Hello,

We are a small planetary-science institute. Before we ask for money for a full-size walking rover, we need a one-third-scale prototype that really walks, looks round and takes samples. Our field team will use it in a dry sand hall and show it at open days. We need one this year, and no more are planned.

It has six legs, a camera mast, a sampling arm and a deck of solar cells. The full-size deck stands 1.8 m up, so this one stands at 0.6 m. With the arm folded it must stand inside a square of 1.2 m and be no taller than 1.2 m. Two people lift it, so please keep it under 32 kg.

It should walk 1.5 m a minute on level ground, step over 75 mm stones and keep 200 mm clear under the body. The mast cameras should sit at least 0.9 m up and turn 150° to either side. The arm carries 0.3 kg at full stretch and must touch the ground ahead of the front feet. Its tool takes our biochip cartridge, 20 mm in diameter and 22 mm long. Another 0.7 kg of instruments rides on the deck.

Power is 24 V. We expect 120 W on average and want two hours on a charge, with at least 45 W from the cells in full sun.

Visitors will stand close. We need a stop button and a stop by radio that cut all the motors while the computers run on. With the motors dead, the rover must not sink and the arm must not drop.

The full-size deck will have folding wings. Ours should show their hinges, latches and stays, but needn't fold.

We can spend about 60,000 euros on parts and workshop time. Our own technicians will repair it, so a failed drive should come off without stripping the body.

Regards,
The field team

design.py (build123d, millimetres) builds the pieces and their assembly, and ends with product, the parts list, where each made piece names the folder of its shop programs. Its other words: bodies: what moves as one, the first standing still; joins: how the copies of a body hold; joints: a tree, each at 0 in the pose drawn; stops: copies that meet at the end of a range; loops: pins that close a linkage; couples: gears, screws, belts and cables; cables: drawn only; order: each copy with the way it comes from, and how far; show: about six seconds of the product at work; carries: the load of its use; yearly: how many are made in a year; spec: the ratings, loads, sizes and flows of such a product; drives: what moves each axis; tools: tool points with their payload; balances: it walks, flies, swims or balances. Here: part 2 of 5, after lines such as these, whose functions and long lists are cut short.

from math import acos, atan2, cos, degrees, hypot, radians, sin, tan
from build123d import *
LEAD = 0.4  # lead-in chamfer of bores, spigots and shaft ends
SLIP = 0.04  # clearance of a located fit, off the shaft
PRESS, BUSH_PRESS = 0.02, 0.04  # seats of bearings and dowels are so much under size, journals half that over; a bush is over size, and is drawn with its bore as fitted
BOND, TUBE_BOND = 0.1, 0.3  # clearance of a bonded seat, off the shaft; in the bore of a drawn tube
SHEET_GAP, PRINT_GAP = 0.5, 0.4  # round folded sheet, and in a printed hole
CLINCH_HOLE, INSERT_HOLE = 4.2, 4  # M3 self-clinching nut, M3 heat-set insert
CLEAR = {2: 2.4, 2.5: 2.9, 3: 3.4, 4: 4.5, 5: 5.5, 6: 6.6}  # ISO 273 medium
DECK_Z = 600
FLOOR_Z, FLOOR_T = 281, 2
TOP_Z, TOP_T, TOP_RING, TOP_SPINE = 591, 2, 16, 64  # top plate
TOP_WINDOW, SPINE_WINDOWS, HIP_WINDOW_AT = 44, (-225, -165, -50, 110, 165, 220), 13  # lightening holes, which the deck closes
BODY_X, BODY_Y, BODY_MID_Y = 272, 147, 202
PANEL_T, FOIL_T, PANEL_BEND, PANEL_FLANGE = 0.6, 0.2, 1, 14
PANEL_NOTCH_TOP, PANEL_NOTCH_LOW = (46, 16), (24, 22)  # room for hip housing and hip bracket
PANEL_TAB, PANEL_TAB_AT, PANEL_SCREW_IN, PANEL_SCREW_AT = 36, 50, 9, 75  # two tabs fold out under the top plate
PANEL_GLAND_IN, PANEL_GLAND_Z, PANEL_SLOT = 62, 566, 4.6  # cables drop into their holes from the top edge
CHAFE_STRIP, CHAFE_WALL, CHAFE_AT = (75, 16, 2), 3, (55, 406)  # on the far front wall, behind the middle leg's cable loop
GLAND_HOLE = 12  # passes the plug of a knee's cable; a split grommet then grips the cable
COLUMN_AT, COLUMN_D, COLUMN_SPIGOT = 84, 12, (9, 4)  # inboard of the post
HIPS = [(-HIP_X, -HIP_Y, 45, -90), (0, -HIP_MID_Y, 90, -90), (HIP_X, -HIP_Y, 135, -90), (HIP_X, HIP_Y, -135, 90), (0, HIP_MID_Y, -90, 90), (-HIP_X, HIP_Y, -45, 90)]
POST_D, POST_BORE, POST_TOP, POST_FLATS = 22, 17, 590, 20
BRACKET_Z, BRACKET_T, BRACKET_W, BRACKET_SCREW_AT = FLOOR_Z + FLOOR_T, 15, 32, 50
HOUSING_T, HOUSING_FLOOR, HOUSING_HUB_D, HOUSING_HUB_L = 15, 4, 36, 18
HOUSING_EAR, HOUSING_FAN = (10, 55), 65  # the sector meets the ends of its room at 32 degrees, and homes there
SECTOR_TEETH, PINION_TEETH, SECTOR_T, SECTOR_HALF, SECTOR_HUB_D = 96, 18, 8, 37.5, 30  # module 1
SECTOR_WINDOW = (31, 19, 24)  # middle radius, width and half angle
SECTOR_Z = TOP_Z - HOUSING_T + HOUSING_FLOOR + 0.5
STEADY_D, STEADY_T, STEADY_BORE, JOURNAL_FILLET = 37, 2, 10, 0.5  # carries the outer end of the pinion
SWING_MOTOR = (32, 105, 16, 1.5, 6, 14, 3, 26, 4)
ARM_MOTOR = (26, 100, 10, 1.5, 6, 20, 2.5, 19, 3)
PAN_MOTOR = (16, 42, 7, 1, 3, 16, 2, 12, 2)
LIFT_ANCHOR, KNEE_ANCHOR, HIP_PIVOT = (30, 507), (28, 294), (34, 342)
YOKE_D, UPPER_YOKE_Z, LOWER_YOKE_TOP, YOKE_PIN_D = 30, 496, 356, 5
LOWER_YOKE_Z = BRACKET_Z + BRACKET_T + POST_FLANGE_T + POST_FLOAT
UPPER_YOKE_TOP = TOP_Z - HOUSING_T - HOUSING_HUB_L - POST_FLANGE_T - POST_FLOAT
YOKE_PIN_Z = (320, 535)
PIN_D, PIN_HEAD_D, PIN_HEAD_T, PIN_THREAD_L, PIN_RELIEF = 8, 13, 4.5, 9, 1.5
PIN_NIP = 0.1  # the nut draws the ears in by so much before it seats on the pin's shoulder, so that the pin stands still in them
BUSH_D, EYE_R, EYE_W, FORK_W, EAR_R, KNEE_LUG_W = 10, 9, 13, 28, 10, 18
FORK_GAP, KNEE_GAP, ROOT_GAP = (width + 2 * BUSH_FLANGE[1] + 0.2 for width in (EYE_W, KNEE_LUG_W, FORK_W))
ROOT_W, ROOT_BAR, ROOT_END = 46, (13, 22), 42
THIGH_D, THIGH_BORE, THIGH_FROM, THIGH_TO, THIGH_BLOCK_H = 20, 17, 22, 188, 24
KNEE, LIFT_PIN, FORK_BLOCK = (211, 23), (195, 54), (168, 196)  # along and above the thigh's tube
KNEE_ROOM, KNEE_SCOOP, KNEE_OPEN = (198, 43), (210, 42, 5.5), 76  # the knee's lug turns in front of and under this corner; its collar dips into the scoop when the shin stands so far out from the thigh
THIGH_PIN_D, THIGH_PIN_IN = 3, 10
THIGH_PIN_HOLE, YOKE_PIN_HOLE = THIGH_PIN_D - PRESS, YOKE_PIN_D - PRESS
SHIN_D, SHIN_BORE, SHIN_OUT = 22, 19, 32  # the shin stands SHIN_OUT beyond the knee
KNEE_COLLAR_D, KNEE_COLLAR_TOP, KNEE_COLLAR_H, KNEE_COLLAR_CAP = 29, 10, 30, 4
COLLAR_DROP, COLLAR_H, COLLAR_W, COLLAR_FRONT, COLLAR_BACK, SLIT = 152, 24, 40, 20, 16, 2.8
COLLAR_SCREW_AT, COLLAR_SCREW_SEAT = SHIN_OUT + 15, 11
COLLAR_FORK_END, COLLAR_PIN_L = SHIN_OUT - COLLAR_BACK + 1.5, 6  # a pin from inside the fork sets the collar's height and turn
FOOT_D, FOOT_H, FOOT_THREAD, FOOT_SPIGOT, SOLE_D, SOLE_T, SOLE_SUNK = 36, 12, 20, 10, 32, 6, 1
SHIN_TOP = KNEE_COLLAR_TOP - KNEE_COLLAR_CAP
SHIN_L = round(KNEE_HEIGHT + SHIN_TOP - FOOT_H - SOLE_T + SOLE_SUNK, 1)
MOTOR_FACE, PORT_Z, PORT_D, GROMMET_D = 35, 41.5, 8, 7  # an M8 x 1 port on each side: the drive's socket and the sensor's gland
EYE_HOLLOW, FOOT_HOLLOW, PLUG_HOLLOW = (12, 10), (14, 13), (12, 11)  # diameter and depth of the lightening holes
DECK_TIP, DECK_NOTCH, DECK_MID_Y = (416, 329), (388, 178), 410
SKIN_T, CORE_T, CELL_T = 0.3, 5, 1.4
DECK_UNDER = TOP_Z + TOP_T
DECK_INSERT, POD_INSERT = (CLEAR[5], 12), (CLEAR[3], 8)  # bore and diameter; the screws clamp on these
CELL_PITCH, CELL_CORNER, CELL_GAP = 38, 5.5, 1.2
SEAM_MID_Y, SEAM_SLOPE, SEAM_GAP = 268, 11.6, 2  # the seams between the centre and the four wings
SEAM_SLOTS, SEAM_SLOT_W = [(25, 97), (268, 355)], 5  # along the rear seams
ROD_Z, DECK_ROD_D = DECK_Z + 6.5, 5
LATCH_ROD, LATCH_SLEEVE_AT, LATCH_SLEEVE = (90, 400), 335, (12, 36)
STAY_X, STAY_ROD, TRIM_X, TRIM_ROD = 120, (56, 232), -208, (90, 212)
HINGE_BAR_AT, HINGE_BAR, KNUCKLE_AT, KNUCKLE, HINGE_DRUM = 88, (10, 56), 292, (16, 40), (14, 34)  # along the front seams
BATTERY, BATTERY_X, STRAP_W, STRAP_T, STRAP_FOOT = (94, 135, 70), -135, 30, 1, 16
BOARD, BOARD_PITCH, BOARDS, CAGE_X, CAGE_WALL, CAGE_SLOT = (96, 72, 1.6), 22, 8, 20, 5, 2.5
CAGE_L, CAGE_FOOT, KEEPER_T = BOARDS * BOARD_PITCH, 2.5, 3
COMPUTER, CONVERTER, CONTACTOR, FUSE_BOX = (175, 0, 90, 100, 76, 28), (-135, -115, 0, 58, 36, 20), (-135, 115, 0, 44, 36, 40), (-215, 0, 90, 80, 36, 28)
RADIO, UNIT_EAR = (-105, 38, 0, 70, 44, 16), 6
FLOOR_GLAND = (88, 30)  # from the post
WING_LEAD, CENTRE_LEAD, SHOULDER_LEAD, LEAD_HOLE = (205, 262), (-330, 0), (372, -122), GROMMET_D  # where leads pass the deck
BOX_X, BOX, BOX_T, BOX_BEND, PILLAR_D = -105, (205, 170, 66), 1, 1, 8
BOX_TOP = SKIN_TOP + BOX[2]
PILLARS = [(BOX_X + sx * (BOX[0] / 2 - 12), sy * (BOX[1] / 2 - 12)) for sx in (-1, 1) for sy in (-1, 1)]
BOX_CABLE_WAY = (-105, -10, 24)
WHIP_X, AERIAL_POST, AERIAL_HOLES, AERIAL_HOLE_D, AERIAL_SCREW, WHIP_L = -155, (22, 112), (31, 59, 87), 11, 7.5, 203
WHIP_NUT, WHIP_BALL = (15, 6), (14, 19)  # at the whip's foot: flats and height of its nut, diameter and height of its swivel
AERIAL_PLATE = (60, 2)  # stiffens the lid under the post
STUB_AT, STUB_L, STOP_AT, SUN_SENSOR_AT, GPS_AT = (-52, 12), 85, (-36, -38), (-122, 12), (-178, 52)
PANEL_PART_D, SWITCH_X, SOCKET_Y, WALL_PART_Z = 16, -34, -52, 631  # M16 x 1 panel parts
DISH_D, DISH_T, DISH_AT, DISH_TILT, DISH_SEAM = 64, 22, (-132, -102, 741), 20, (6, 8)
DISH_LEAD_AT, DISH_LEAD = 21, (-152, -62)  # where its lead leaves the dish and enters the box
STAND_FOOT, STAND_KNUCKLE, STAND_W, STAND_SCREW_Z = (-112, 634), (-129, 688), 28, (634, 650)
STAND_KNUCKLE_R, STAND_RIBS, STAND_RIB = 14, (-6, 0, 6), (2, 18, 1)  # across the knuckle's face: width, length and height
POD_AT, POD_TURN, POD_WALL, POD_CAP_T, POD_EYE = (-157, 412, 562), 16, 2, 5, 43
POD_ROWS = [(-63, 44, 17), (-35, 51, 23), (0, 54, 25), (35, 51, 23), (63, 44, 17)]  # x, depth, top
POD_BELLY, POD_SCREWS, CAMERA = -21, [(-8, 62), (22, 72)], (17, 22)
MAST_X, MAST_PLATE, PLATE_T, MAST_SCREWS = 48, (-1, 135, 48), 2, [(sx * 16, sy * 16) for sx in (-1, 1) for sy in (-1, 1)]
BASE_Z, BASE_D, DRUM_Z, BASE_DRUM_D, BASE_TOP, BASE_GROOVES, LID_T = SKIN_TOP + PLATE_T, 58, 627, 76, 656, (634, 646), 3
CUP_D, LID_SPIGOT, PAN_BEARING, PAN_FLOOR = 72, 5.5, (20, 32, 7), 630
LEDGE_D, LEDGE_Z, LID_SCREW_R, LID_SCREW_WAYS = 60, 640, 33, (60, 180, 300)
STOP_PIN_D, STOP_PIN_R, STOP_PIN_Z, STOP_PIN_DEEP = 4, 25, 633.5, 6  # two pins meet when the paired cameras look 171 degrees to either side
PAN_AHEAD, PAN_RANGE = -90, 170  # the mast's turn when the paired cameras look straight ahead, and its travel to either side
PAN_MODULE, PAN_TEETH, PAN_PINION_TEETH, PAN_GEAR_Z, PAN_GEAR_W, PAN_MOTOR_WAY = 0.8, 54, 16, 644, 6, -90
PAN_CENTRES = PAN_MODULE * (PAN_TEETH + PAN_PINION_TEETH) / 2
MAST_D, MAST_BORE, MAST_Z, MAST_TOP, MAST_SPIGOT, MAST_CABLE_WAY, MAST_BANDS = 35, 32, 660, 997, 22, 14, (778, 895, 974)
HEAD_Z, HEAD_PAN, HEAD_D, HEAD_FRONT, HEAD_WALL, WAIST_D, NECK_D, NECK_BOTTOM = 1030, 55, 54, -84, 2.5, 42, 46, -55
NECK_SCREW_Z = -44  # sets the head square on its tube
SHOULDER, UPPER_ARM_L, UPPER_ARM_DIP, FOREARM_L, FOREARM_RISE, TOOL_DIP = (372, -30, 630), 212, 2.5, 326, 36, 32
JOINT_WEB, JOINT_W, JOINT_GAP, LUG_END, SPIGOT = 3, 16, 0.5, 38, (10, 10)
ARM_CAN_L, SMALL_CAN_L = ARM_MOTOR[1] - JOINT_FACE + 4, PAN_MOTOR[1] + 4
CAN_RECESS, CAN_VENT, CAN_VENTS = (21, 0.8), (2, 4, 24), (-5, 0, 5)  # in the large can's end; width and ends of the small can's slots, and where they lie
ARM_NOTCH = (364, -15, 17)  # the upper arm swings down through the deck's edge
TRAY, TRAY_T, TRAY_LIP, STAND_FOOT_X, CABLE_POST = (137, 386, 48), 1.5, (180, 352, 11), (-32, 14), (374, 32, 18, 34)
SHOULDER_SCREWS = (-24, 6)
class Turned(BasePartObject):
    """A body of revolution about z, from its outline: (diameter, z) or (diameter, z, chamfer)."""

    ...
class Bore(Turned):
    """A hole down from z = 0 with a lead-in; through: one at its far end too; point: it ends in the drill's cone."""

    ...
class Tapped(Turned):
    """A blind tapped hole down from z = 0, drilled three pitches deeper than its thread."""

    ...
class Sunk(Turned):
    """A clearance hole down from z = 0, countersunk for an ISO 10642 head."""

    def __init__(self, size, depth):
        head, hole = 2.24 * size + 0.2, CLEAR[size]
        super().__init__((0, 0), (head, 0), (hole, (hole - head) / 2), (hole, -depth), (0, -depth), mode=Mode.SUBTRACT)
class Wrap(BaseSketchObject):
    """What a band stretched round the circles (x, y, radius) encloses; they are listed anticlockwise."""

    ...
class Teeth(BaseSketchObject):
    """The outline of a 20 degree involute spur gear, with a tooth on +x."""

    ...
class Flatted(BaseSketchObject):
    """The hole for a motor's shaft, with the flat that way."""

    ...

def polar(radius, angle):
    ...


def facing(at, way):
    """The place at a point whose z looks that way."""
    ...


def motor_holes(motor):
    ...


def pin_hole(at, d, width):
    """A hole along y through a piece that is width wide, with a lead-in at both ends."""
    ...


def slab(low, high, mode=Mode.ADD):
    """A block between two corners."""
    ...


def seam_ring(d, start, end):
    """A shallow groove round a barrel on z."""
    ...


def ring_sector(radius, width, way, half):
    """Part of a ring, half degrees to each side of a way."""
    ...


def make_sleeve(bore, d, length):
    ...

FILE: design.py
def sector_plan():
    tip, half = SECTOR_TEETH / 2 + 1, SECTOR_HALF + 180 / SECTOR_TEETH
    with BuildSketch() as plan:
        Circle(tip)
        Polygon((0, 0), polar(2 * tip, -half), polar(2 * tip, half), align=None, mode=Mode.INTERSECT)
        Circle(SECTOR_HUB_D / 2)
        fillet([v for v in plan.vertices() if v.X > 0 and hypot(v.X, v.Y) < SECTOR_HUB_D / 2 + 1], 2)
        radius, width, wide = SECTOR_WINDOW
        window = ring_sector(radius, width, 0, wide)
        add(window.faces()[0].fillet_2d(3, window.vertices()), mode=Mode.SUBTRACT)
    return plan.sketch


def make_swing_sector():
    with BuildPart() as sector:
        with BuildSketch():
            Teeth(1, SECTOR_TEETH)
            add(sector_plan(), mode=Mode.INTERSECT)
            RegularPolygon(POST_FLATS / 2, 8, major_radius=False, rotation=22.5, mode=Mode.SUBTRACT)
        extrude(amount=SECTOR_T)
    return sector.part


def make_pinion_steady():
    with BuildPart() as steady:
        Turned((STEADY_BORE, 0, LEAD), (STEADY_D - SLIP, 0, LEAD), (STEADY_D - SLIP, STEADY_T), (STEADY_BORE, STEADY_T))
    return steady.part


def make_swing_pinion():
    journal, top = STEADY_BORE - SLIP, TOP_Z - 0.2 - SECTOR_Z
    with BuildPart() as pinion:
        with BuildSketch():
            Teeth(1, PINION_TEETH)
        extrude(amount=SECTOR_T)
        Turned((0, SECTOR_T), (journal, SECTOR_T), (journal, top, 0.3), (0, top))
        fillet([e for e in pinion.edges().filter_by(GeomType.CIRCLE) if (e.arc_center - Vector(0, 0, SECTOR_T)).length < 0.01 and abs(2 * e.radius - journal) < 0.01], JOURNAL_FILLET)
        with BuildSketch():
            Flatted(SWING_MOTOR[4])
        extrude(amount=top, mode=Mode.SUBTRACT)
    return pinion.part


def make_hip_post():
    with BuildPart() as post:
        Turned((POST_BORE, BRACKET_Z), (POST_D, BRACKET_Z, 0.6), (POST_D, POST_TOP), (POST_BORE, POST_TOP))
        with BuildSketch(Plane.XY.offset(SECTOR_Z)):  # takes the sector in any of eight places
            Circle(POST_D)
            RegularPolygon((POST_FLATS - SLIP) / 2, 8, major_radius=False, rotation=22.5, mode=Mode.SUBTRACT)
        extrude(amount=POST_TOP - SECTOR_Z, mode=Mode.SUBTRACT)
        with Locations(*(facing((0, POST_D, z), (0, 1, 0)) for z in YOKE_PIN_Z)):
            Bore(YOKE_PIN_D, 2 * POST_D, lead=0)
    return post.part


def yoke(bottom, top, ears, pin_z):
    """A sleeve on the post, with a pair of ears whose outline is given, and a hole for the cross pin."""
    with BuildPart() as part:
        with BuildSketch(Plane.XY.offset(bottom)):
            Circle(FORK_W / 2)
            Rectangle(YOKE_D / 2, FORK_W, align=(Align.MIN, Align.CENTER))
        extrude(amount=top - bottom)
        extrude(ears, amount=FORK_W / 2, both=True)
        slab((YOKE_D / 2, -FORK_GAP / 2, bottom - 30), (100, FORK_GAP / 2, top + 30), Mode.SUBTRACT)
        with Locations((0, 0, top)):
            Bore(POST_D + SLIP, top - bottom, through=True)
        with Locations(facing((0, FORK_W, pin_z), (0, 1, 0))):
            Bore(YOKE_PIN_HOLE, 2 * FORK_W, lead=0)
    return part.part


def make_upper_yoke():
    x, z = LIFT_ANCHOR
    with BuildSketch(Plane.XZ) as ears:
        with Locations(LIFT_ANCHOR):
            Circle(EAR_R)
        with Locations((YOKE_D / 2, z)):
            Rectangle(x - YOKE_D / 2, 2 * EAR_R, align=(Align.MIN, Align.CENTER))
    with BuildPart() as upper:
        add(yoke(UPPER_YOKE_Z, UPPER_YOKE_TOP, ears.sketch, YOKE_PIN_Z[1]))
        pin_hole(LIFT_ANCHOR, PIN_D, FORK_W)
    return upper.part


def make_lower_yoke():
    (x0, z0), (x1, z1) = KNEE_ANCHOR, HIP_PIVOT
    with BuildSketch(Plane.XZ) as ears:
        with Locations(KNEE_ANCHOR, HIP_PIVOT):
            Circle(EAR_R)
        Polygon((YOKE_D / 2, LOWER_YOKE_Z), (x0 - EAR_R, LOWER_YOKE_Z), (x0 - EAR_R, z0), (x0 + EAR_R, z0), (x0 + EAR_R, z0 + EAR_R), (x1 - 3, z1 - 2 * EAR_R), (x1 - 3, z1), (x1, z1 + EAR_R), (YOKE_D / 2, z1 + EAR_R), align=None)
    with BuildPart() as lower:
        add(yoke(LOWER_YOKE_Z, LOWER_YOKE_TOP, ears.sketch, YOKE_PIN_Z[0]))
        pin_hole(KNEE_ANCHOR, PIN_D, FORK_W)
        pin_hole(HIP_PIVOT, BUSH_D, FORK_W)
    return lower.part


def make_pivot_pin(width):
    shank, grip = PIN_D - 0.02, width - PIN_NIP
    with BuildPart() as pin:
        Turned((0, PIN_HEAD_T), (PIN_HEAD_D, PIN_HEAD_T, 1), (PIN_HEAD_D, 0), (shank, 0), (shank, -grip, 0.3), (4.6, -grip), (4.6, -grip - PIN_RELIEF), (6, -grip - PIN_RELIEF), (6, -grip - PIN_THREAD_L, 0.6), (0, -grip - PIN_THREAD_L))
        with BuildSketch(Plane.XY.offset(PIN_HEAD_T)):  # driver slot
            Rectangle(2 * PIN_HEAD_D, 1.6)
        extrude(amount=-1.6, mode=Mode.SUBTRACT)
    return pin.part


def make_hip_pin():
    return make_pivot_pin(ROOT_W)


def make_fork_pin():
    return make_pivot_pin(FORK_W)


def make_thigh_root():
    with BuildPart() as root:
        with BuildSketch():
            with Locations((-THIGH_BLOCK_H / 2, 0)):
                Rectangle(ROOT_BAR[1] + THIGH_BLOCK_H / 2, ROOT_W, align=(Align.MIN, Align.CENTER))
            Rectangle(ROOT_END, FORK_W, align=(Align.MIN, Align.CENTER))
            Rectangle(2 * ROOT_BAR[0], ROOT_GAP, mode=Mode.SUBTRACT)
        extrude(amount=THIGH_BLOCK_H / 2, both=True)
        with BuildSketch(Plane.XZ):
            Rectangle(THIGH_BLOCK_H, 2 * THIGH_BLOCK_H, align=(Align.MAX, Align.CENTER))
            Circle(THIGH_BLOCK_H / 2, mode=Mode.SUBTRACT)
        extrude(amount=ROOT_W, both=True, mode=Mode.SUBTRACT)
        pin_hole((0, 0), PIN_D, ROOT_W)
        with Locations(facing((ROOT_END, 0, 0), (1, 0, 0))):
            Bore(THIGH_D + BOND, ROOT_END - THIGH_FROM)
        with Locations(facing((THIGH_FROM + THIGH_PIN_IN, FORK_W / 2, 0), (0, 1, 0))):
            Bore(THIGH_PIN_HOLE, FORK_W, lead=0)
    return root.part


def make_thigh_tube():
    length = THIGH_TO - THIGH_FROM
    with BuildPart() as tube:
        Turned((THIGH_BORE, 0), (THIGH_D, 0, LEAD), (THIGH_D, length, LEAD), (THIGH_BORE, length))
        with Locations(*(facing((0, THIGH_D, z), (0, 1, 0)) for z in (THIGH_PIN_IN, length - THIGH_PIN_IN))):
            Bore(THIGH_PIN_D, 2 * THIGH_D, lead=0)
    return tube.part


def make_knee_fork():
    back, front, half = *FORK_BLOCK, THIGH_BLOCK_H / 2
    with BuildPart() as fork:
        with BuildSketch(Plane.XZ) as side:
            Wrap((LIFT_PIN[0] - 1, 0, half), (*KNEE, EAR_R), (*LIFT_PIN, EAR_R))
            with Locations((back, 0)):
                Rectangle(LIFT_PIN[0] - 1 - back, 2 * half, align=(Align.MIN, Align.CENTER))
            fillet([v for v in side.vertices() if back + 1 < v.X < front and abs(v.Y - half) < 0.01], 5.5)
            x, z, radius = KNEE_SCOOP
            Wrap(*((x + u, z + v, radius) for u, v in ((0, 0), (3 * EAR_R, 0), polar(3 * EAR_R, KNEE_OPEN))), mode=Mode.SUBTRACT)
        extrude(amount=FORK_W / 2, both=True)
        with BuildSketch(Plane.YZ.offset(KNEE_ROOM[0])):  # room for the knee's lug
            with Locations((0, KNEE_ROOM[1])):
                RectangleRounded(KNEE_GAP, 3 * KNEE_ROOM[1], 3.2, align=(Align.CENTER, Align.MAX))
        extrude(amount=4 * EAR_R, mode=Mode.SUBTRACT)
        slab((back, -FORK_GAP / 2, half), (2 * front, FORK_GAP / 2, 2 * LIFT_PIN[1]), Mode.SUBTRACT)
        for at in (KNEE, LIFT_PIN):
            pin_hole(at, PIN_D, FORK_W)
        with Locations(facing((back, 0, 0), (-1, 0, 0))):
            Bore(THIGH_D + BOND, THIGH_TO - back)
        with Locations(facing((THIGH_TO - THIGH_PIN_IN, FORK_W / 2, 0), (0, 1, 0))):
            Bore(THIGH_PIN_HOLE, FORK_W, lead=0)
    return fork.part


def make_knee_collar():
    """Origin on the knee's axis."""
    bottom = KNEE_COLLAR_TOP - KNEE_COLLAR_H
    with BuildPart() as collar:
        with BuildSketch(Plane.XY.offset(bottom)):
            with Locations((SHIN_OUT, 0)):
                RectangleRounded(KNEE_COLLAR_D, KNEE_COLLAR_D, 10)
        extrude(amount=KNEE_COLLAR_H)
        with BuildSketch() as lug:
            with Locations((SHIN_OUT, 0)):
                RectangleRounded(KNEE_COLLAR_D, KNEE_COLLAR_D, 10)
            Rectangle(SHIN_OUT, KNEE_LUG_W, align=(Align.MIN, Align.CENTER))
            fillet([v for v in lug.vertices() if 1 < v.X < SHIN_OUT and abs(abs(v.Y) - KNEE_LUG_W / 2) < 0.01], 3.2)
        extrude(amount=KNEE_COLLAR_TOP, both=True)
        Cylinder(KNEE_COLLAR_TOP, KNEE_LUG_W, rotation=(90, 0, 0))
        pin_hole((0, 0), BUSH_D, KNEE_LUG_W)
        with Locations(facing((SHIN_OUT, 0, bottom), (0, 0, -1))):
            Bore(SHIN_D + BOND, KNEE_COLLAR_H - KNEE_COLLAR_CAP)
        with Locations(facing((SHIN_OUT, KNEE_COLLAR_D / 2, SHIN_TOP - THIGH_PIN_IN), (0, 1, 0))):
            Bore(THIGH_PIN_HOLE, KNEE_COLLAR_D, lead=0)
    return collar.part


def make_lower_collar():
    """Origin on the axis of the knee actuator's pin."""
    half = COLLAR_H / 2
    with BuildPart() as collar:
        with BuildSketch() as plan:
            with Locations((SHIN_OUT - COLLAR_BACK, 0)):
                Rectangle(COLLAR_BACK + COLLAR_FRONT, COLLAR_W, align=(Align.MIN, Align.CENTER))
            chamfer(plan.vertices(), (COLLAR_W - FORK_W) / 2)
            Rectangle(SHIN_OUT, FORK_W, align=(Align.MIN, Align.CENTER))
            fillet([v for v in plan.vertices() if abs(v.X - SHIN_OUT + COLLAR_BACK) < 0.01], 5.5)
        extrude(amount=half, both=True)
        Cylinder(half, FORK_W, rotation=(90, 0, 0))
        with BuildSketch():
            RectangleRounded(2 * COLLAR_FORK_END, FORK_GAP, 5.5)
        extrude(amount=half, both=True, mode=Mode.SUBTRACT)
        slab((SHIN_OUT, -SLIT / 2, -half), (2 * SHIN_OUT, SLIT / 2, half), Mode.SUBTRACT)
        pin_hole((0, 0), PIN_D, FORK_W)
        with Locations((SHIN_OUT, 0, half)):
            Bore(SHIN_D, COLLAR_H, through=True)
        with Locations(facing((COLLAR_SCREW_AT, COLLAR_W / 2, 0), (0, 1, 0))):  # pinch screw
            Bore(7.5, COLLAR_W / 2 - COLLAR_SCREW_SEAT, lead=0)
            Bore(CLEAR[4], COLLAR_W / 2, lead=0)
            Bore(4, COLLAR_W, lead=0)
        with Locations(facing((COLLAR_SCREW_AT, -COLLAR_W / 2, 0), (0, -1, 0))):
            Bore(5, 4, lead=0)
        with Locations(facing((COLLAR_FORK_END, 0, 0), (-1, 0, 0))):
            Bore(THIGH_PIN_HOLE, COLLAR_PIN_L, lead=0)
    return collar.part


def make_shin():
    thread = FOOT_SPIGOT + 1
    with BuildPart() as shin:
        Turned((SHIN_BORE, 0), (SHIN_D, 0, LEAD), (SHIN_D, -SHIN_L), (FOOT_THREAD, -SHIN_L), (FOOT_THREAD, thread - SHIN_L), (SHIN_BORE, thread - SHIN_L))
        with Locations(facing((0, SHIN_D, -THIGH_PIN_IN), (0, 1, 0))):
            Bore(THIGH_PIN_D, 2 * SHIN_D, lead=0)
        with Locations(facing((-SHIN_D / 2, 0, -SHIN_TOP - COLLAR_DROP), (-1, 0, 0))):  # for the lower collar's pin
            Bore(THIGH_PIN_D, SHIN_D / 2, lead=0)
    return shin.part


def make_foot():
    relief = FOOT_THREAD - 1.5
    with BuildPart() as foot:
        Turned((0, SOLE_SUNK - FOOT_H), (SOLE_D + 0.4, SOLE_SUNK - FOOT_H), (SOLE_D + 0.4, -FOOT_H), (FOOT_D, -FOOT_H), (FOOT_D, 0), (relief, 0), (relief, 2), (FOOT_THREAD, 2), (FOOT_THREAD, FOOT_SPIGOT, 0.6), (0, FOOT_SPIGOT))
        fillet([e for e in foot.edges().filter_by(GeomType.CIRCLE) if e.radius > SOLE_D / 2 + 1 and e.center().Z > -1], (FOOT_D - SHIN_D) / 2 - 0.5)
        with Locations((0, 0, FOOT_SPIGOT)):
            Bore(*FOOT_HOLLOW, lead=0, point=True)
    return foot.part


def make_sole():
    with BuildPart() as sole:
        with BuildSketch():
            Circle(SOLE_D / 2)
        extrude(amount=-SOLE_T)
    return sole.part


# ================================================================ body
CORNERS = [(-BODY_X, -BODY_Y), (0, -BODY_MID_Y), (BODY_X, -BODY_Y), (BODY_X, BODY_Y), (0, BODY_MID_Y), (-BODY_X, BODY_Y)]
HIP_PLACES = [Pos(x, y) * Rot(0, 0, inward) for x, y, inward, _ in HIPS]
WALLS = [(Pos((a[0] + b[0]) / 2, (a[1] + b[1]) / 2) * Rot(0, 0, degrees(atan2(b[1] - a[1], b[0] - a[0]))), hypot(b[0] - a[0], b[1] - a[1])) for a, b in zip(CORNERS, CORNERS[1:] + CORNERS[:1])]
SIDE_L, END_L = WALLS[0][1], WALLS[2][1]
GLAND_SIDES = [-1, 1, 1, -1, 1, 1]  # the side of each hip on which the knee's cable comes in


def plan_of(place, x, y):
    at = (place * Pos(x, y)).position
    return at.X, at.Y


def unit_screws(unit):
    x, y, turn, length, *_ = unit
    return [plan_of(Pos(x, y) * Rot(0, 0, turn), side * (length / 2 + UNIT_EAR), 0) for side in (-1, 1)]


PANEL_SCREWS = [plan_of(wall, side * PANEL_SCREW_AT, PANEL_SCREW_IN) for wall, _ in WALLS for side in (-1, 1)]
TAB_SCREWS = [plan_of(wall, side * PANEL_TAB_AT, -PANEL_T - PANEL_SCREW_IN) for wall, _ in WALLS for side in (-1, 1)]
STRAP_SCREWS = [(BATTERY_X, side * (BATTERY[1] / 2 + STRAP_T + STRAP_FOOT / 2 + 3)) for side in (-1, 1)]
CAGE_SCREWS = [(CAGE_X + sx * 3 * BOARD_PITCH, sy * (BOARD[0] / 2 + 9)) for sx in (-1, 1) for sy in (-1, 1)]
UNIT_SCREWS = STRAP_SCREWS + CAGE_SCREWS + [at for unit in (COMPUTER, CONVERTER, CONTACTOR, FUSE_BOX) for at in unit_screws(unit)]
FLOOR_GLANDS = [plan_of(hip, FLOOR_GLAND[0], side * FLOOR_GLAND[1]) for hip, side in zip(HIP_PLACES, GLAND_SIDES)]
DECK_SCREWS = [plan_of(hip, HOUSING_EAR[0], side * HOUSING_EAR[1]) for hip in HIP_PLACES for side in (-1, 1)]
POD_PLACES = [Pos(POD_AT[0], side * POD_AT[1], POD_AT[2]) * Rot(0, 0, -side * POD_TURN) for side in (-1, 1)]
POD_HOLES = [plan_of(pod, x, -side * y) for pod, side in zip(POD_PLACES, (-1, 1)) for x, y in POD_SCREWS]
MAST_HOLES = [(MAST_X, 0, 26), *((MAST_X + x, y, CLEAR[4]) for x, y in MAST_SCREWS)]
ARM_HOLES = [*((SHOULDER[0] + x, SHOULDER[1] + JOINT_W / 2, CLEAR[4]) for x in SHOULDER_SCREWS), (*CABLE_POST[:2], 12.2)]
FRAME_HOLES = [*((x, y, CLEAR[5]) for x, y in DECK_SCREWS), *MAST_HOLES, *ARM_HOLES, BOX_CABLE_WAY]
LEAD_HOLES = [(*at, LEAD_HOLE) for at in (CENTRE_LEAD, SHOULDER_LEAD, *((sx * WING_LEAD[0], sy * WING_LEAD[1]) for sx in (-1, 1) for sy in (-1, 1)))]
NUT_ROOMS = [(x, y, 7) for x, y in TAB_SCREWS]
DECK_HOLES = [*FRAME_HOLES, *LEAD_HOLES, *NUT_ROOMS, *((x, y, CLEAR[4]) for x, y in PILLARS), *((x, y, CLEAR[3]) for x, y in POD_HOLES)]

INSERTS = {DECK_INSERT: [*DECK_SCREWS, *PILLARS, *(hole[:2] for hole in MAST_HOLES[1:] + ARM_HOLES[:2])], POD_INSERT: POD_HOLES}


def pierce(holes):
    """Round holes (x, y, diameter) in the sketch at hand."""
    for x, y, d in holes:
        with Locations((x, y)):
            Circle(d / 2, mode=Mode.SUBTRACT)


def arm_notch():
    start, near, far = ARM_NOTCH
    with BuildSketch() as notch:
        with Locations((start, near)):
            RectangleRounded(DECK_TIP[0] - start, far - near, 3, align=Align.MIN)
    return notch.sketch


def body_plan(grown):
    with BuildSketch() as plan:
        Polygon(*CORNERS, align=None)
        offset(amount=grown, kind=Kind.INTERSECTION)
    return plan.sketch


def make_floor_plate():
    with BuildPart() as plate:
        with BuildSketch():
            add(body_plan(-PANEL_BEND - 0.2))
            pierce((*plan_of(hip, u, 0), CLEAR[6]) for hip in HIP_PLACES for u in (BRACKET_SCREW_AT, COLUMN_AT))
            pierce((x, y, GLAND_HOLE) for x, y in FLOOR_GLANDS)
            pierce((x, y, CLINCH_HOLE) for x, y in PANEL_SCREWS + UNIT_SCREWS)
        extrude(amount=FLOOR_T)
    return plate.part


def make_top_plate():
    ear_x, ear_y = HOUSING_EAR
    with BuildPart() as plate:
        with BuildSketch():
            add(body_plan(7))
            add(body_plan(-TOP_RING), mode=Mode.SUBTRACT)
            Rectangle(2 * BODY_X, TOP_SPINE)
            with Locations((BODY_X, 0)):
                Rectangle(TRAY[1] - 1 - BODY_X, 2 * TRAY[2] - 6, align=(Align.MIN, Align.CENTER))
            with Locations(*HIP_PLACES):
                Wrap((0, 0, HOUSING_HUB_D / 2 + 2), (ear_x, -ear_y, 7), (COLUMN_AT, 0, 10), (ear_x, ear_y, 7))
            with Locations(*(wall * Pos(side * PANEL_TAB_AT, -PANEL_SCREW_IN) for wall, _ in WALLS for side in (-1, 1))):
                RectangleRounded(PANEL_TAB - 12, 2 * PANEL_SCREW_IN, 3)
            pierce([*FRAME_HOLES, *((x, y, CLINCH_HOLE) for x, y in TAB_SCREWS)])
            pierce((*at, TOP_WINDOW) for at in [*((x, 0) for x in SPINE_WINDOWS), *(plan_of(hip, HIP_WINDOW_AT, 0) for hip in HIP_PLACES)])
            add(arm_notch(), mode=Mode.SUBTRACT)
        extrude(amount=TOP_T)
    return plate.part


def panel_glands(length):
    return [side * (length / 2 - PANEL_GLAND_IN) for side in ((-1, 0, 1) if length == END_L else (-1, 1))]


def panel_face(length, bottom, hole, slot):
    """A wall's outline, notched for the hips; y is the height above the floor."""
    half, top = length / 2 - 0.1, TOP_Z - PANEL_BEND - PANEL_T
    with BuildSketch() as face:
        with Locations((0, bottom)):
            Rectangle(2 * half, top - bottom, align=(Align.CENTER, Align.MIN))
        for z, (wide, high) in ((TOP_Z - SHEET_GAP, PANEL_NOTCH_TOP), (FLOOR_Z, PANEL_NOTCH_LOW)):
            with Locations((-half, z), (half, z)):
                Rectangle(2 * wide, 2 * high, mode=Mode.SUBTRACT)
        with Locations(*((x, PANEL_GLAND_Z) for x in panel_glands(length))):
            Circle(hole / 2, mode=Mode.SUBTRACT)
            Rectangle(slot, TOP_Z - PANEL_GLAND_Z, align=(Align.CENTER, Align.MIN), mode=Mode.SUBTRACT)
    return face.sketch


def make_panel(length):
    """Its inner face is y = 0; the flange reaches under the floor plate, and two tabs are screwed under the top plate."""
    width, outer = length - 0.2 - 2 * PANEL_NOTCH_LOW[0], PANEL_BEND + PANEL_T
    with BuildPart() as panel:
        with BuildSketch(Plane.XZ):
            add(panel_face(length, FLOOR_Z + PANEL_BEND, GROMMET_D, PANEL_SLOT))
        extrude(amount=PANEL_T)
        with BuildSketch(*(Plane.YZ.offset(side * PANEL_TAB_AT) for side in (-1, 1))):
            with Locations((-outer, TOP_Z - outer)):
                Circle(outer)
                Circle(PANEL_BEND, mode=Mode.SUBTRACT)
                Rectangle(outer, outer, align=Align.MIN, mode=Mode.INTERSECT)
            with Locations((-outer, TOP_Z)):
                Rectangle(PANEL_FLANGE - PANEL_BEND, PANEL_T, align=Align.MAX)
        extrude(amount=PANEL_TAB / 2, both=True)
        with BuildSketch(Plane.YZ):
            with Locations((PANEL_BEND, FLOOR_Z + PANEL_BEND)):
                Circle(outer)
                Circle(PANEL_BEND, mode=Mode.SUBTRACT)
                Rectangle(outer, outer, align=Align.MAX, mode=Mode.INTERSECT)
            with Locations((PANEL_BEND, FLOOR_Z)):
                Rectangle(PANEL_FLANGE - PANEL_BEND, PANEL_T, align=(Align.MIN, Align.MAX))
        extrude(amount=width / 2, both=True)
        with Locations(*((side * x, y, z) for side in (-1, 1) for x, y, z in ((PANEL_SCREW_AT, PANEL_SCREW_IN, FLOOR_Z), (PANEL_TAB_AT, -PANEL_T - PANEL_SCREW_IN, TOP_Z)))):
            Bore(CLEAR[3], PANEL_T, lead=0)
    return panel.part


def make_side_panel():
    return make_panel(SIDE_L)


def make_end_panel():
    return make_panel(END_L)


def make_foil(length):
    with BuildPart() as foil:
        extrude(panel_face(length, FLOOR_Z + PANEL_BEND, 10, 1), amount=FOIL_T)
    return foil.part


def make_side_foil():
    return make_foil(SIDE_L)


def make_end_foil():
    return make_foil(END_L)


def make_chafe_strip():
    with BuildPart() as strip:
        with BuildSketch():
            RectangleRounded(*CHAFE_STRIP[:2], 1)
        extrude(amount=CHAFE_STRIP[2])
    return strip.part


def make_battery():
    with BuildPart() as battery:
        with BuildSketch():
            RectangleRounded(*BATTERY[:2], 6)
        extrude(amount=BATTERY[2])
        fillet(battery.edges().group_by(Axis.Z)[-1], 3)
    return battery.part


def make_battery_strap():
    half, top = BATTERY[1] / 2 + SHEET_GAP, BATTERY[2] + STRAP_T
    foot = half + STRAP_T + STRAP_FOOT + 2
    with BuildPart() as strap:
        with BuildSketch(Plane.YZ) as section:
            Polygon((-foot, 0), (-half, 0), (-half, top - STRAP_T), (half, top - STRAP_T), (half, 0), (foot, 0), (foot, STRAP_T), (half + STRAP_T, STRAP_T), (half + STRAP_T, top), (-half - STRAP_T, top), (-half - STRAP_T, STRAP_T), (-foot, STRAP_T), align=None)
            for y, z, radius in ((half, 0, 2), (half, top - STRAP_T, 1), (half + STRAP_T, STRAP_T, 1), (half + STRAP_T, top, 2)):
                fillet([v for v in section.vertices() if hypot(abs(v.X) - y, v.Y - z) < 0.01], radius * STRAP_T)
        extrude(amount=STRAP_W / 2, both=True)
        with Locations(*((0, y, STRAP_T) for _, y in STRAP_SCREWS)):
            Bore(CLEAR[3], STRAP_T, lead=0)
    return strap.part


def make_flanged_unit(unit):
    *_, length, width, high = unit
    with BuildPart() as case:
        with BuildSketch():
            RectangleRounded(length + 4 * UNIT_EAR, min(width, 24), 4)
            pierce((side * (length / 2 + UNIT_EAR), 0, CLEAR[3]) for side in (-1, 1))
        extrude(amount=2)
        with BuildSketch():
            RectangleRounded(length, width, 3)
        extrude(amount=high)
    return case.part


def board_x(k):
    return (k - (BOARDS - 1) / 2) * BOARD_PITCH - 6


def make_drive_board():
    with BuildPart() as board:
        with BuildSketch():
            RectangleRounded(*BOARD[:2], 1)
        extrude(amount=BOARD[2])
    return board.part


def make_card_cage():
    half, high, end = BOARD[0] / 2, CAGE_FOOT + BOARD[1] + 0.3, CAGE_L / 2 + 8
    inner = half - CAGE_SLOT
    with BuildPart() as cage:
        with BuildSketch():
            RectangleRounded(2 * end, 2 * half + 28, 4)
            Rectangle(2 * end - 20, 2 * inner - 8, mode=Mode.SUBTRACT)
            pierce((x - CAGE_X, y, CLEAR[3]) for x, y in CAGE_SCREWS)
        extrude(amount=CAGE_FOOT)
        with BuildSketch(Plane.XY.offset(CAGE_FOOT)):
            Rectangle(2 * end, 2 * (inner + CAGE_WALL))
            Rectangle(2 * end - 6, 2 * inner, mode=Mode.SUBTRACT)
            with Locations(*((sx * (end - 4), sy * (inner + 1)) for sx in (-1, 1) for sy in (-1, 1))):
                Rectangle(8, 8)
            with Locations(*((board_x(k) + BOARD[2] / 2, 0) for k in range(BOARDS))):
                Rectangle(BOARD[2] + 0.5, 2 * half + 0.6, mode=Mode.SUBTRACT)
        extrude(amount=high - CAGE_FOOT)
        with Locations(*((board_x(k) + BOARD_PITCH / 2, 0, high / 2 + 2) for k in range(BOARDS))):  # air passes between the boards
            Box(BOARD_PITCH - 9, 4 * half, high - 22, mode=Mode.SUBTRACT)
        with Locations((0, 0, high / 2 + 2)):
            Box(4 * end, 2 * inner - 16, high - 22, mode=Mode.SUBTRACT)
        with Locations(*((sx * (end - 4), sy * (inner + 1), high) for sx in (-1, 1) for sy in (-1, 1))):
            Bore(2.3, 10, lead=0)
    return cage.part


def make_board_keeper():
    with BuildPart() as keeper:
        with BuildSketch():
            RectangleRounded(CAGE_L + 18, 10, 2)
            pierce((side * (CAGE_L / 2 + 4), 0, CLEAR[3]) for side in (-1, 1))
        extrude(amount=KEEPER_T)
    return keeper.part


# ================================================================ deck
def seam(sx, sy):
    """A place on the seam of the wing in that quarter, where it meets the middle; x runs out along it."""
    return Pos(0, sy * SEAM_MID_Y) * Rot(0, 0, (90 - sx * 90) - sx * sy * SEAM_SLOPE)


def deck_plan():
    (tip_x, tip_y), (notch_x, notch_y) = DECK_TIP, DECK_NOTCH
    half = [(0, -DECK_MID_Y), (tip_x, -tip_y), (notch_x, -notch_y), (notch_x, notch_y), (tip_x, tip_y)]
    with BuildSketch() as plan:
        Polygon(*half, *((-x, -y) for x, y in half), align=None)
        fillet([v for v in plan.vertices() if abs(v.X) > tip_x - 1], 2)
    return plan.sketch


def seam_slots(width):
    with BuildSketch() as slots:
        for start, end in SEAM_SLOTS:
            with Locations(*(seam(-1, sy) * Pos((start + end) / 2, 0) for sy in (-1, 1))):
                SlotOverall(end - start, width)
    return slots.sketch


def make_deck_skin():
    with BuildPart() as skin:
        with BuildSketch():
            add(deck_plan())
            add(seam_slots(SEAM_SLOT_W), mode=Mode.SUBTRACT)
            add(arm_notch(), mode=Mode.SUBTRACT)
            pierce(DECK_HOLES)
        extrude(amount=SKIN_T)
    return skin.part

def make_deck_core():
    """Foam under the whole of both skins keeps them from buckling."""
    with BuildPart() as core:
        with BuildSketch():
            add(deck_plan())
            add(arm_notch(), mode=Mode.SUBTRACT)
            pierce((x, y, d + 2 * BOND) for (_, d), spots in INSERTS.items() for x, y in spots)
            pierce([*LEAD_HOLES, *NUT_ROOMS, BOX_CABLE_WAY, MAST_HOLES[0], ARM_HOLES[2]])
        extrude(amount=CORE_T)
    return core.part


def make_deck_insert():
    return make_sleeve(*DECK_INSERT, CORE_T)


def make_pod_insert():
    return make_sleeve(*POD_INSERT, CORE_T)


def laminate(outline, grid):
    """Cells with cropped corners on a film, which lets the white skin show between them."""
    with BuildSketch() as film:
        add(outline)
        add(seam_slots(SEAM_SLOT_W), mode=Mode.SUBTRACT)
        pierce([*((x, y, 11) for x, y in DECK_SCREWS), *((x, y, 7) for x, y in POD_HOLES), (*SHOULDER_LEAD, LEAD_HOLE)])
    face, count = film.faces().sort_by(SortBy.AREA)[-1], range(-11, 12)
    corners = [grid * Pos(i * CELL_PITCH, j * CELL_PITCH) for i in count for j in count]
    whole = lambda at: all(face.is_inside((at * Pos(*polar(CELL_CORNER + 2, way))).position) for way in range(0, 360, 45))
    with BuildPart() as panel:
        with BuildSketch():
            add(face)
            with Locations(*(at for at in corners if face.is_inside(at.position) and whole(at))):
                RegularPolygon(CELL_CORNER, 4, mode=Mode.SUBTRACT)
        extrude(amount=CELL_T)
        for turn in (0, 90):
            with Locations(*(Pos(0, 0, CELL_T) * grid * Rot(0, 0, turn) * Pos(i * CELL_PITCH, 0) for i in count)):
                Box(CELL_GAP, 3 * DECK_MID_Y, CELL_T / 2, mode=Mode.SUBTRACT)
    return panel.part


def make_centre_cells():
    with BuildSketch() as outline:
        add(deck_plan())
        offset(amount=-1, kind=Kind.INTERSECTION)
        for sx in (-1, 1):
            for sy in (-1, 1):
                with Locations(seam(sx, sy) * Pos(0, sx * sy * (DECK_MID_Y - SEAM_GAP) / 2)):
                    Rectangle(3 * DECK_MID_Y, DECK_MID_Y, mode=Mode.SUBTRACT)
        with Locations((BOX_X, 0)):
            Rectangle(BOX[0] + 1, BOX[1] + 1, mode=Mode.SUBTRACT)
        with Locations((BOX_X, 0)):
            Rectangle(2 * DECK_TIP[0], 2 * TRAY[2] + 1, align=(Align.MIN, Align.CENTER), mode=Mode.SUBTRACT)
    return laminate(outline.sketch, Pos(CELL_PITCH / 2, 0))


def make_wing_cells(sx, sy):
    with BuildSketch() as outline:
        add(deck_plan())
        offset(amount=-1, kind=Kind.INTERSECTION)
        with Locations(seam(sx, sy) * Pos(0, sx * sy * (DECK_MID_Y + SEAM_GAP) / 2)):
            Rectangle(3 * DECK_MID_Y, DECK_MID_Y, mode=Mode.INTERSECT)
        with Locations((sx * (DECK_MID_Y + SEAM_GAP / 2), 0)):
            Rectangle(2 * DECK_MID_Y, 3 * DECK_MID_Y, mode=Mode.INTERSECT)
    return laminate(outline.sketch, seam(sx, sy) * Pos(0, sx * sy * 10))


def make_deck_rod(span):
    with BuildPart() as rod:
        Turned((0, 0), (DECK_ROD_D, 0), (DECK_ROD_D, span[1] - span[0]), (0, span[1] - span[0]))
    return rod.part


def make_latch_rod():
    return make_deck_rod(LATCH_ROD)


def make_stay_rod():
    return make_deck_rod(STAY_ROD)


def make_trim_rod():
    return make_deck_rod(TRIM_ROD)


def saddle(d, length, foot, bore, depth):
    """A round fitting along x on a narrow foot, with a socket in its -x end."""
    high = max(d / 2 + 0.5, ROD_Z - DECK_Z)
    with BuildPart() as part:
        with BuildSketch(Plane.YZ):
            Rectangle(foot, high, align=(Align.CENTER, Align.MIN))
            with Locations((0, high)):
                Circle(d / 2)
        extrude(amount=length / 2, both=True)
        if bore:
            with Locations(facing((-length / 2, 0, high), (-1, 0, 0))):
                Bore(bore, depth)
    return part.part


def make_rod_clip():
    return saddle(10, 14, 9, DECK_ROD_D + 0.3, 9)


def make_hinge_bar():
    return saddle(*HINGE_BAR, 6, 0, 0)


def make_hinge_knuckle():
    return saddle(*KNUCKLE, 6, 8.3, KNUCKLE[1] - 4)


def make_hinge_drum():
    d, length = HINGE_DRUM
    with BuildPart() as drum:
        Turned((0, -length / 2 - 10), (8, -length / 2 - 10, LEAD), (8, -length / 2), (d, -length / 2, LEAD), (d, length / 2, LEAD), (8, length / 2), (8, length / 2 + 10, LEAD), (0, length / 2 + 10))
    return drum.part


def make_latch_sleeve():
    d, length = LATCH_SLEEVE
    with BuildPart() as sleeve:
        Turned((DECK_ROD_D + BOND, 0), (d, 0, 2), (d, length, 2), (DECK_ROD_D + BOND, length))
    return sleeve.part


def make_wing_stop():
    """Hooks over the deck's front edge, which is x = 0."""
    with BuildPart() as stop:
        slab((-12, -7, 0), (7, 7, 6))
        slab((1, -7, -16), (7, 7, 0))
        fillet(stop.edges().filter_by(Axis.Y).group_by(Axis.Z)[-1], 3)
    return stop.part


def make_bumper():
    with BuildPart() as bumper:
        Turned((0, 0), (20, 0), (20, 12, 4), (0, 12))
    return bumper.part


# ================================================================ equipment box and aerials
BOX_TOP_HOLES = [*((x, y, CLEAR[4]) for x, y in PILLARS), (WHIP_X, 0, 8), *((WHIP_X + s * AERIAL_SCREW, s * AERIAL_SCREW, CLEAR[3]) for s in (-1, 1)),
                 (*STUB_AT, CLEAR[6]), (*STOP_AT, PANEL_PART_D + 0.3), (*SUN_SENSOR_AT, 5), (*GPS_AT, 5), (*DISH_LEAD, GROMMET_D)]
STAND_SCREWS = [(STAND_FOOT[0] + (z - STAND_FOOT[1]) * (STAND_KNUCKLE[0] - STAND_FOOT[0]) / (STAND_KNUCKLE[1] - STAND_FOOT[1]), z) for z in STAND_SCREW_Z]
BOX_WALL_HOLES = {(0, 1): [(SWITCH_X - BOX_X, WALL_PART_Z, PANEL_PART_D + 0.3)], (0, -1): [(x - BOX_X, z, CLEAR[3]) for x, z in STAND_SCREWS],
                  (-1, 0): [(SOCKET_Y, WALL_PART_Z, PANEL_PART_D + 0.3)], (1, 0): [(-52, WALL_PART_Z + 16, GROMMET_D)]}  # along the wall, height, diameter


def make_equipment_box():
    """One blank: the lid is z = 0, and four walls fold down."""
    outer, deep = BOX_BEND + BOX_T, BOX[2] - SHEET_GAP
    with BuildPart() as box:
        for plane, span, length in ((Plane.YZ, BOX[1], BOX[0]), (Plane.XZ, BOX[0], BOX[1])):
            with BuildSketch(plane):
                with Locations((0, -deep)):
                    RectangleRounded(span, 2 * deep, outer)
                    RectangleRounded(span - 2 * BOX_T, 2 * (deep - BOX_T), BOX_BEND, mode=Mode.SUBTRACT)
                    Rectangle(2 * span, deep, align=(Align.CENTER, Align.MAX), mode=Mode.SUBTRACT)
            extrude(amount=length / 2 - outer, both=True)
        for x, y, d in BOX_TOP_HOLES:
            with Locations((x - BOX_X, y)):
                Bore(d, BOX_T, lead=0)
        for (sx, sy), holes in BOX_WALL_HOLES.items():
            for along, z, d in holes:
                with Locations(facing((sx * BOX[0] / 2 or along, sy * BOX[1] / 2 or along, z - BOX_TOP), (sx, sy, 0))):
                    Bore(d, BOX_T, lead=0)
    return box.part


def make_pillar():
    length = BOX[2] - BOX_T
    with BuildPart() as pillar:
        Turned((0, 0), (PILLAR_D, 0, 0.3), (PILLAR_D, length, 0.3), (0, length))
        with Locations((0, 0, length), facing((0, 0, 0), (0, 0, -1))):
            Tapped(4)
    return pillar.part


def make_aerial_post():
    side, high = AERIAL_POST
    with BuildPart() as post:
        slab((-side / 2, -side / 2, 0), (side / 2, side / 2, high))
        with Locations(facing((0, 0, 0), (0, 0, -1))):
            Bore(14, high - 14, lead=0, point=True)
        with Locations((0, 0, high)):
            Bore(6, 14, lead=0)
        with Locations(*(facing((0, side / 2, z), (0, 1, 0)) for z in AERIAL_HOLES)):
            Bore(AERIAL_HOLE_D, side, lead=0)
        with Locations(*(facing((s * AERIAL_SCREW, s * AERIAL_SCREW, 0), (0, 0, -1)) for s in (-1, 1))):
            Tapped(3)
    return post.part


def make_aerial_plate():
    with BuildPart() as plate:
        with BuildSketch():
            Circle(AERIAL_PLATE[0] / 2)
            pierce([(0, 0, 8), *((s * AERIAL_SCREW, s * AERIAL_SCREW, CLEAR[3]) for s in (-1, 1))])
        extrude(amount=AERIAL_PLATE[1])
    return plate.part


def make_whip():
    with BuildPart() as whip:
        Turned((0, -8), (6, -8), (6, 0), (9, 0), (9, 27), (11, 27), (10, 60), (5, 82), (4, WHIP_L - 6), (6, WHIP_L - 6), (6, WHIP_L, 1.5), (0, WHIP_L))
        with BuildSketch():
            RegularPolygon(WHIP_NUT[0] / 2, 6, major_radius=False)
        extrude(amount=WHIP_NUT[1])
        with Locations((0, 0, WHIP_BALL[1])):
            Sphere(WHIP_BALL[0] / 2)
    return whip.part


def make_stub_aerial():
    with BuildPart() as stub:
        Turned((0, -7), (6, -7), (6, 0), (14, 0), (14, 22, 2), (7, 22), (6, STUB_L, 1.5), (0, STUB_L))
    return stub.part


def make_panel_part(d, high, dome):
    """A switch, button or socket with an M16 x 1 neck; the panel's face is z = 0."""
    with BuildPart() as part:
        Turned((0, -24), (PANEL_PART_D - 2, -24), (PANEL_PART_D - 2, -12), (PANEL_PART_D, -12), (PANEL_PART_D, 0), (d, 0), (d, high), (0, high))
        fillet(part.edges().group_by(Axis.Z)[-1], dome)
    return part.part


def make_block(length, width, high, edge):
    with BuildPart() as block:
        Box(length, width, high, align=(Align.CENTER, Align.CENTER, Align.MIN))
        fillet([e for e in block.edges() if e.center().Z > 0], edge)
    return block.part


def make_puck(d, high, edge):
    with BuildPart() as puck:
        Turned((0, 0), (d, 0), (d, high, edge), (0, high))
    return puck.part


def make_dish():
    with BuildPart() as dish:
        Turned((CLEAR[3], 0), (DISH_D, 0, 1), (DISH_D, DISH_T, 0.3), (DISH_D - 3, DISH_T), (DISH_D - 3, DISH_T - 4), (DISH_D - 5, DISH_T - 4), (DISH_D - 5, 2), (CLEAR[3], 2))
        seam_ring(DISH_D, *DISH_SEAM)
        with Locations((0, DISH_LEAD_AT, 2)):  # cable way
            Bore(GROMMET_D, 2, lead=0)
    return dish.part


DISH_PLACE = Pos(*DISH_AT) * Rot(0, 90 - DISH_TILT, 0)


def make_dish_stand():
    """Its y = 0 lies on the wall of the box; x and z are the rover's."""
    head = (DISH_PLACE * Pos(0, 0, -9)).position
    with BuildPart() as stand:
        with BuildSketch(Plane.XZ):
            Wrap((*STAND_FOOT, 9), (*STAND_KNUCKLE, 11))
            Wrap((*STAND_KNUCKLE, 11), (head.X - 3, head.Z - 14, 9))
        extrude(amount=STAND_W - 3)
        with BuildSketch(Plane.XZ):
            with Locations(STAND_KNUCKLE):
                Circle(STAND_KNUCKLE_R)
        extrude(amount=STAND_W + 3)
        with BuildSketch(Plane.XZ.offset(STAND_W + 3)):
            with Locations(*(Pos(*STAND_KNUCKLE) * Rot(0, 0, DISH_TILT) * Pos(0, at) for at in STAND_RIBS)):
                SlotOverall(STAND_RIB[1], STAND_RIB[0])
        extrude(amount=STAND_RIB[2])
        with Locations(Pos(0, BOX[1] / 2) * DISH_PLACE):
            Turned((0, 0), (26, 0), (26, -20, 3), (0, -20))
            Turned((0, 0), (DISH_D + 4, 0), (DISH_D + 4, DISH_T), (0, DISH_T), mode=Mode.SUBTRACT)
            Bore(2.3, 12, lead=0)
        with Locations(*(facing((x, 0, z), (0, 1, 0)) for x, z in STAND_SCREWS)):
            Bore(INSERT_HOLE, STAND_W, lead=0)
    return stand.part


# ================================================================ stereo pods
def pod_body(wall):
    with BuildPart() as body:
        for x, depth, top in POD_ROWS:
            with BuildSketch(Plane.YZ.offset(x)):
                with Locations((0, (top + POD_BELLY) / 2)):
                    Ellipse(depth / 2 - wall, (top - POD_BELLY) / 2 - wall)
        loft()
    return body.part


POD_END, POD_MIDDLE, POD_FRONT = POD_ROWS[-1][0], (POD_ROWS[-1][2] + POD_BELLY) / 2, -26


def make_near_pod():
    """It looks toward -y; its arm reaches back under the deck."""
    pad = DECK_UNDER - POD_AT[2]
    eyes = [facing((side * POD_EYE, POD_FRONT, 1), (0, -1, 0)) for side in (-1, 1)]
    with BuildPart() as pod:
        add(pod_body(0))
        with BuildSketch(Plane.XY.offset(10)):
            Wrap((9 - POD_END, 17, 8), (*POD_SCREWS[0], 8))
            Wrap((*POD_SCREWS[0], 8), (*POD_SCREWS[1], 8))
        extrude(amount=12)
        with Locations(*((x, y, 22) for x, y in POD_SCREWS)):
            Turned((0, 0), (14, 0), (14, pad - 22), (0, pad - 22))
        add(pod_body(POD_WALL), mode=Mode.SUBTRACT)
        with Locations(*eyes):
            Turned((0, 0), (CAMERA[0] + 5, 0, 0.8), (CAMERA[0] + 5, -CAMERA[1] - 2), (0, -CAMERA[1] - 2))
            Bore(CAMERA[0] + 0.3, CAMERA[1])
            Bore(8, CAMERA[1] + 2, lead=0)
        for side in (-1, 1):  # a bar across each end takes the cap's screw
            with Locations((side * (POD_END - 5), 0, POD_MIDDLE)):
                Box(6, POD_ROWS[-1][1] - 1.5, 7)
            with Locations(facing((side * POD_END, 0, POD_MIDDLE), (side, 0, 0))):
                Bore(2.3, 9, lead=0)
        with Locations(*((x, y, pad) for x, y in POD_SCREWS)):
            Bore(2.3, 12, lead=0)
        with Locations(facing((10, 30, 2), (0, 1, 0))):  # cable way
            Bore(8, 12, lead=0)
    return pod.part


def make_far_pod():
    with BuildPart() as pod:
        add(mirror(make_near_pod(), Plane.XZ, mode=Mode.PRIVATE))
    return pod.part


def make_pod_cap():
    _, depth, top = POD_ROWS[-1]
    with BuildPart() as cap:
        with BuildSketch():
            Ellipse(depth / 2 + 2, (top - POD_BELLY) / 2 + 3)
        extrude(amount=POD_CAP_T)
        fillet(cap.edges().group_by(Axis.Z)[-1], 2)
        with BuildSketch():
            Ellipse(depth / 2 - POD_WALL - 0.3, (top - POD_BELLY) / 2 - POD_WALL - 0.3)
        extrude(amount=-2)
        with Locations((0, 0, POD_CAP_T)):
            Bore(CLEAR[3], POD_CAP_T + 2, lead=0)
    return cap.part


def make_camera(d, length):
    """Its lens looks along +z from z = 0."""
    with BuildPart() as camera:
        Turned((0, -length), (d, -length, 0.5), (d, 0), (0, 0))
        with BuildSketch(Plane.XZ):
            with BuildLine():
                ThreePointArc((0, 0.07 * d), (0.22 * d, 0.053 * d), (0.44 * d, 0))
                Polyline((0.44 * d, 0), (0, 0), (0, 0.07 * d))
            make_face()
        revolve(axis=Axis.Z)
    return camera.part


# ================================================================ mast
def make_mast_plate():
    start, end, half = MAST_PLATE
    with BuildPart() as plate:
        with BuildSketch():
            with Locations(((start + end) / 2, 0)):
                RectangleRounded(end - start, 2 * half, 3)
            pierce(MAST_HOLES)
        extrude(amount=PLATE_T)
    return plate.part


LID_SCREWS = [polar(LID_SCREW_R, PAN_MOTOR_WAY + way) for way in LID_SCREW_WAYS]
STOP_PIN_AT = polar(STOP_PIN_R, PAN_AHEAD + 180)


def make_mast_base():
    """A bearing sits at each end of its stem."""
    _, outside, width = PAN_BEARING
    seat, land = outside - PRESS, outside - 4
    with BuildPart() as base:
        Turned((seat, BASE_Z, LEAD), (BASE_D, BASE_Z, 0.5), (BASE_D, DRUM_Z), (BASE_DRUM_D, DRUM_Z, 1.5), (BASE_DRUM_D, BASE_TOP), (CUP_D, BASE_TOP, LEAD), (CUP_D, LEDGE_Z), (LEDGE_D, LEDGE_Z), (LEDGE_D, PAN_FLOOR),
               (seat, PAN_FLOOR, LEAD), (seat, PAN_FLOOR - width), (land, PAN_FLOOR - width), (land, BASE_Z + width), (seat, BASE_Z + width))
        with Locations(*((0, 0, z) for z in BASE_GROOVES)):
            Turned((BASE_DRUM_D - 1.4, 0), (BASE_DRUM_D, 0), (BASE_DRUM_D, 2), (BASE_DRUM_D - 1.4, 2), mode=Mode.SUBTRACT)
        with Locations(*(facing((x, y, BASE_Z), (0, 0, -1)) for x, y in MAST_SCREWS)):
            Tapped(4)
        with Locations(*((x, y, LEDGE_Z) for x, y in LID_SCREWS)):
            Tapped(3)
        with Locations((*STOP_PIN_AT, PAN_FLOOR)):
            Bore(STOP_PIN_D - PRESS, STOP_PIN_DEEP + 1, lead=0, point=True)
    return base.part


def make_mast_lid():
    """z = 0 lies on the base; the pan motor stands on +x."""
    hole, spigot, thick = MAST_D + 0.8, CUP_D - SLIP, LID_T + LID_SPIGOT
    with BuildPart() as lid:
        Turned((hole, -LID_SPIGOT), (spigot, -LID_SPIGOT, LEAD), (spigot, 0), (BASE_DRUM_D, 0), (BASE_DRUM_D, LID_T, 1), (hole, LID_T))
        with Locations((PAN_CENTRES, 0, LID_T)):
            Bore(PAN_MOTOR[2], thick)
            with Locations(*motor_holes(PAN_MOTOR)):
                Bore(CLEAR[2], LID_T, lead=0)
        with Locations(*(facing((PAN_CENTRES + x, y, -LID_SPIGOT), (0, 0, -1)) for x, y in motor_holes(PAN_MOTOR))):
            Bore(4.2, LID_SPIGOT, lead=0)
        with Locations(*((*polar(LID_SCREW_R, way), LID_T) for way in LID_SCREW_WAYS)):
            Sunk(3, thick)
    return lid.part


def make_mast_spindle():
    journal, bottom, top, plug = PAN_BEARING[0], BASE_Z, MAST_Z + MAST_SPIGOT, MAST_BORE - TUBE_BOND
    with BuildPart() as spindle:
        Turned((MAST_CABLE_WAY, bottom), (journal + PRESS / 2, bottom, LEAD), (journal + PRESS / 2, PAN_FLOOR), (journal + 3.5, PAN_FLOOR), (journal + 3.5, PAN_GEAR_Z), (MAST_D, PAN_GEAR_Z), (MAST_D, MAST_Z), (plug, MAST_Z), (plug, top, LEAD), (plug - 6, top), (plug - 6, MAST_Z), (MAST_CABLE_WAY, MAST_Z))
        with BuildSketch(Plane.XY.offset(PAN_GEAR_Z)):
            Teeth(PAN_MODULE, PAN_TEETH)
            Circle(MAST_CABLE_WAY / 2, mode=Mode.SUBTRACT)
        extrude(amount=PAN_GEAR_W)
        with Locations(facing((0, plug / 2, MAST_Z + MAST_SPIGOT / 2), (0, 1, 0))):
            Bore(3, plug / 2, lead=0.5)
        with Locations(facing((MAST_D / 2, 0, STOP_PIN_Z), (1, 0, 0))):
            Bore(STOP_PIN_D - PRESS, MAST_D / 2, lead=0)
    return spindle.part


def make_pan_pinion():
    with BuildPart() as pinion:
        with BuildSketch():
            Teeth(PAN_MODULE, PAN_PINION_TEETH)
            Flatted(PAN_MOTOR[4], mode=Mode.SUBTRACT)
        extrude(amount=PAN_GEAR_W)
    return pinion.part


def make_motor_can(motor, length, wall=1.5):
    """A cover that is set in silicone over a gearmotor, from z = 0 downward."""
    d = motor[0]
    with BuildPart() as can:
        Turned((d + BOND, 0), (d + 2 * wall, 0, 0.3), (d + 2 * wall, -length, 1.5), (7, -length), (7, 2 - length), (d + BOND, 2 - length))
    return can.part


def make_small_can():
    width, start, end = CAN_VENT
    with BuildPart() as can:
        add(make_motor_can(PAN_MOTOR, SMALL_CAN_L))
        with BuildSketch(Plane.YZ):
            with Locations(*((y, -(start + end) / 2) for y in CAN_VENTS)):
                SlotCenterToCenter(end - start, width, rotation=90)
        extrude(amount=PAN_MOTOR[0], mode=Mode.SUBTRACT)
    return can.part


def make_arm_can():
    with BuildPart() as can:
        add(make_motor_can(ARM_MOTOR, ARM_CAN_L))
        with Locations(facing((0, 0, -ARM_CAN_L), (0, 0, -1))):
            Bore(*CAN_RECESS, lead=0)
    return can.part


def make_mast_tube():
    length = MAST_TOP - MAST_Z
    with BuildPart() as tube:
        Turned((MAST_BORE, 0), (MAST_D, 0), (MAST_D, length), (MAST_BORE, length))
        with Locations(facing((0, MAST_D / 2, MAST_SPIGOT / 2), (0, 1, 0))):
            Sunk(3, MAST_D / 2)
        with Locations(facing((0, MAST_D / 2, HEAD_Z + NECK_SCREW_Z - MAST_Z), (0, 1, 0))):
            Bore(3, MAST_D / 2, lead=0)
    return tube.part
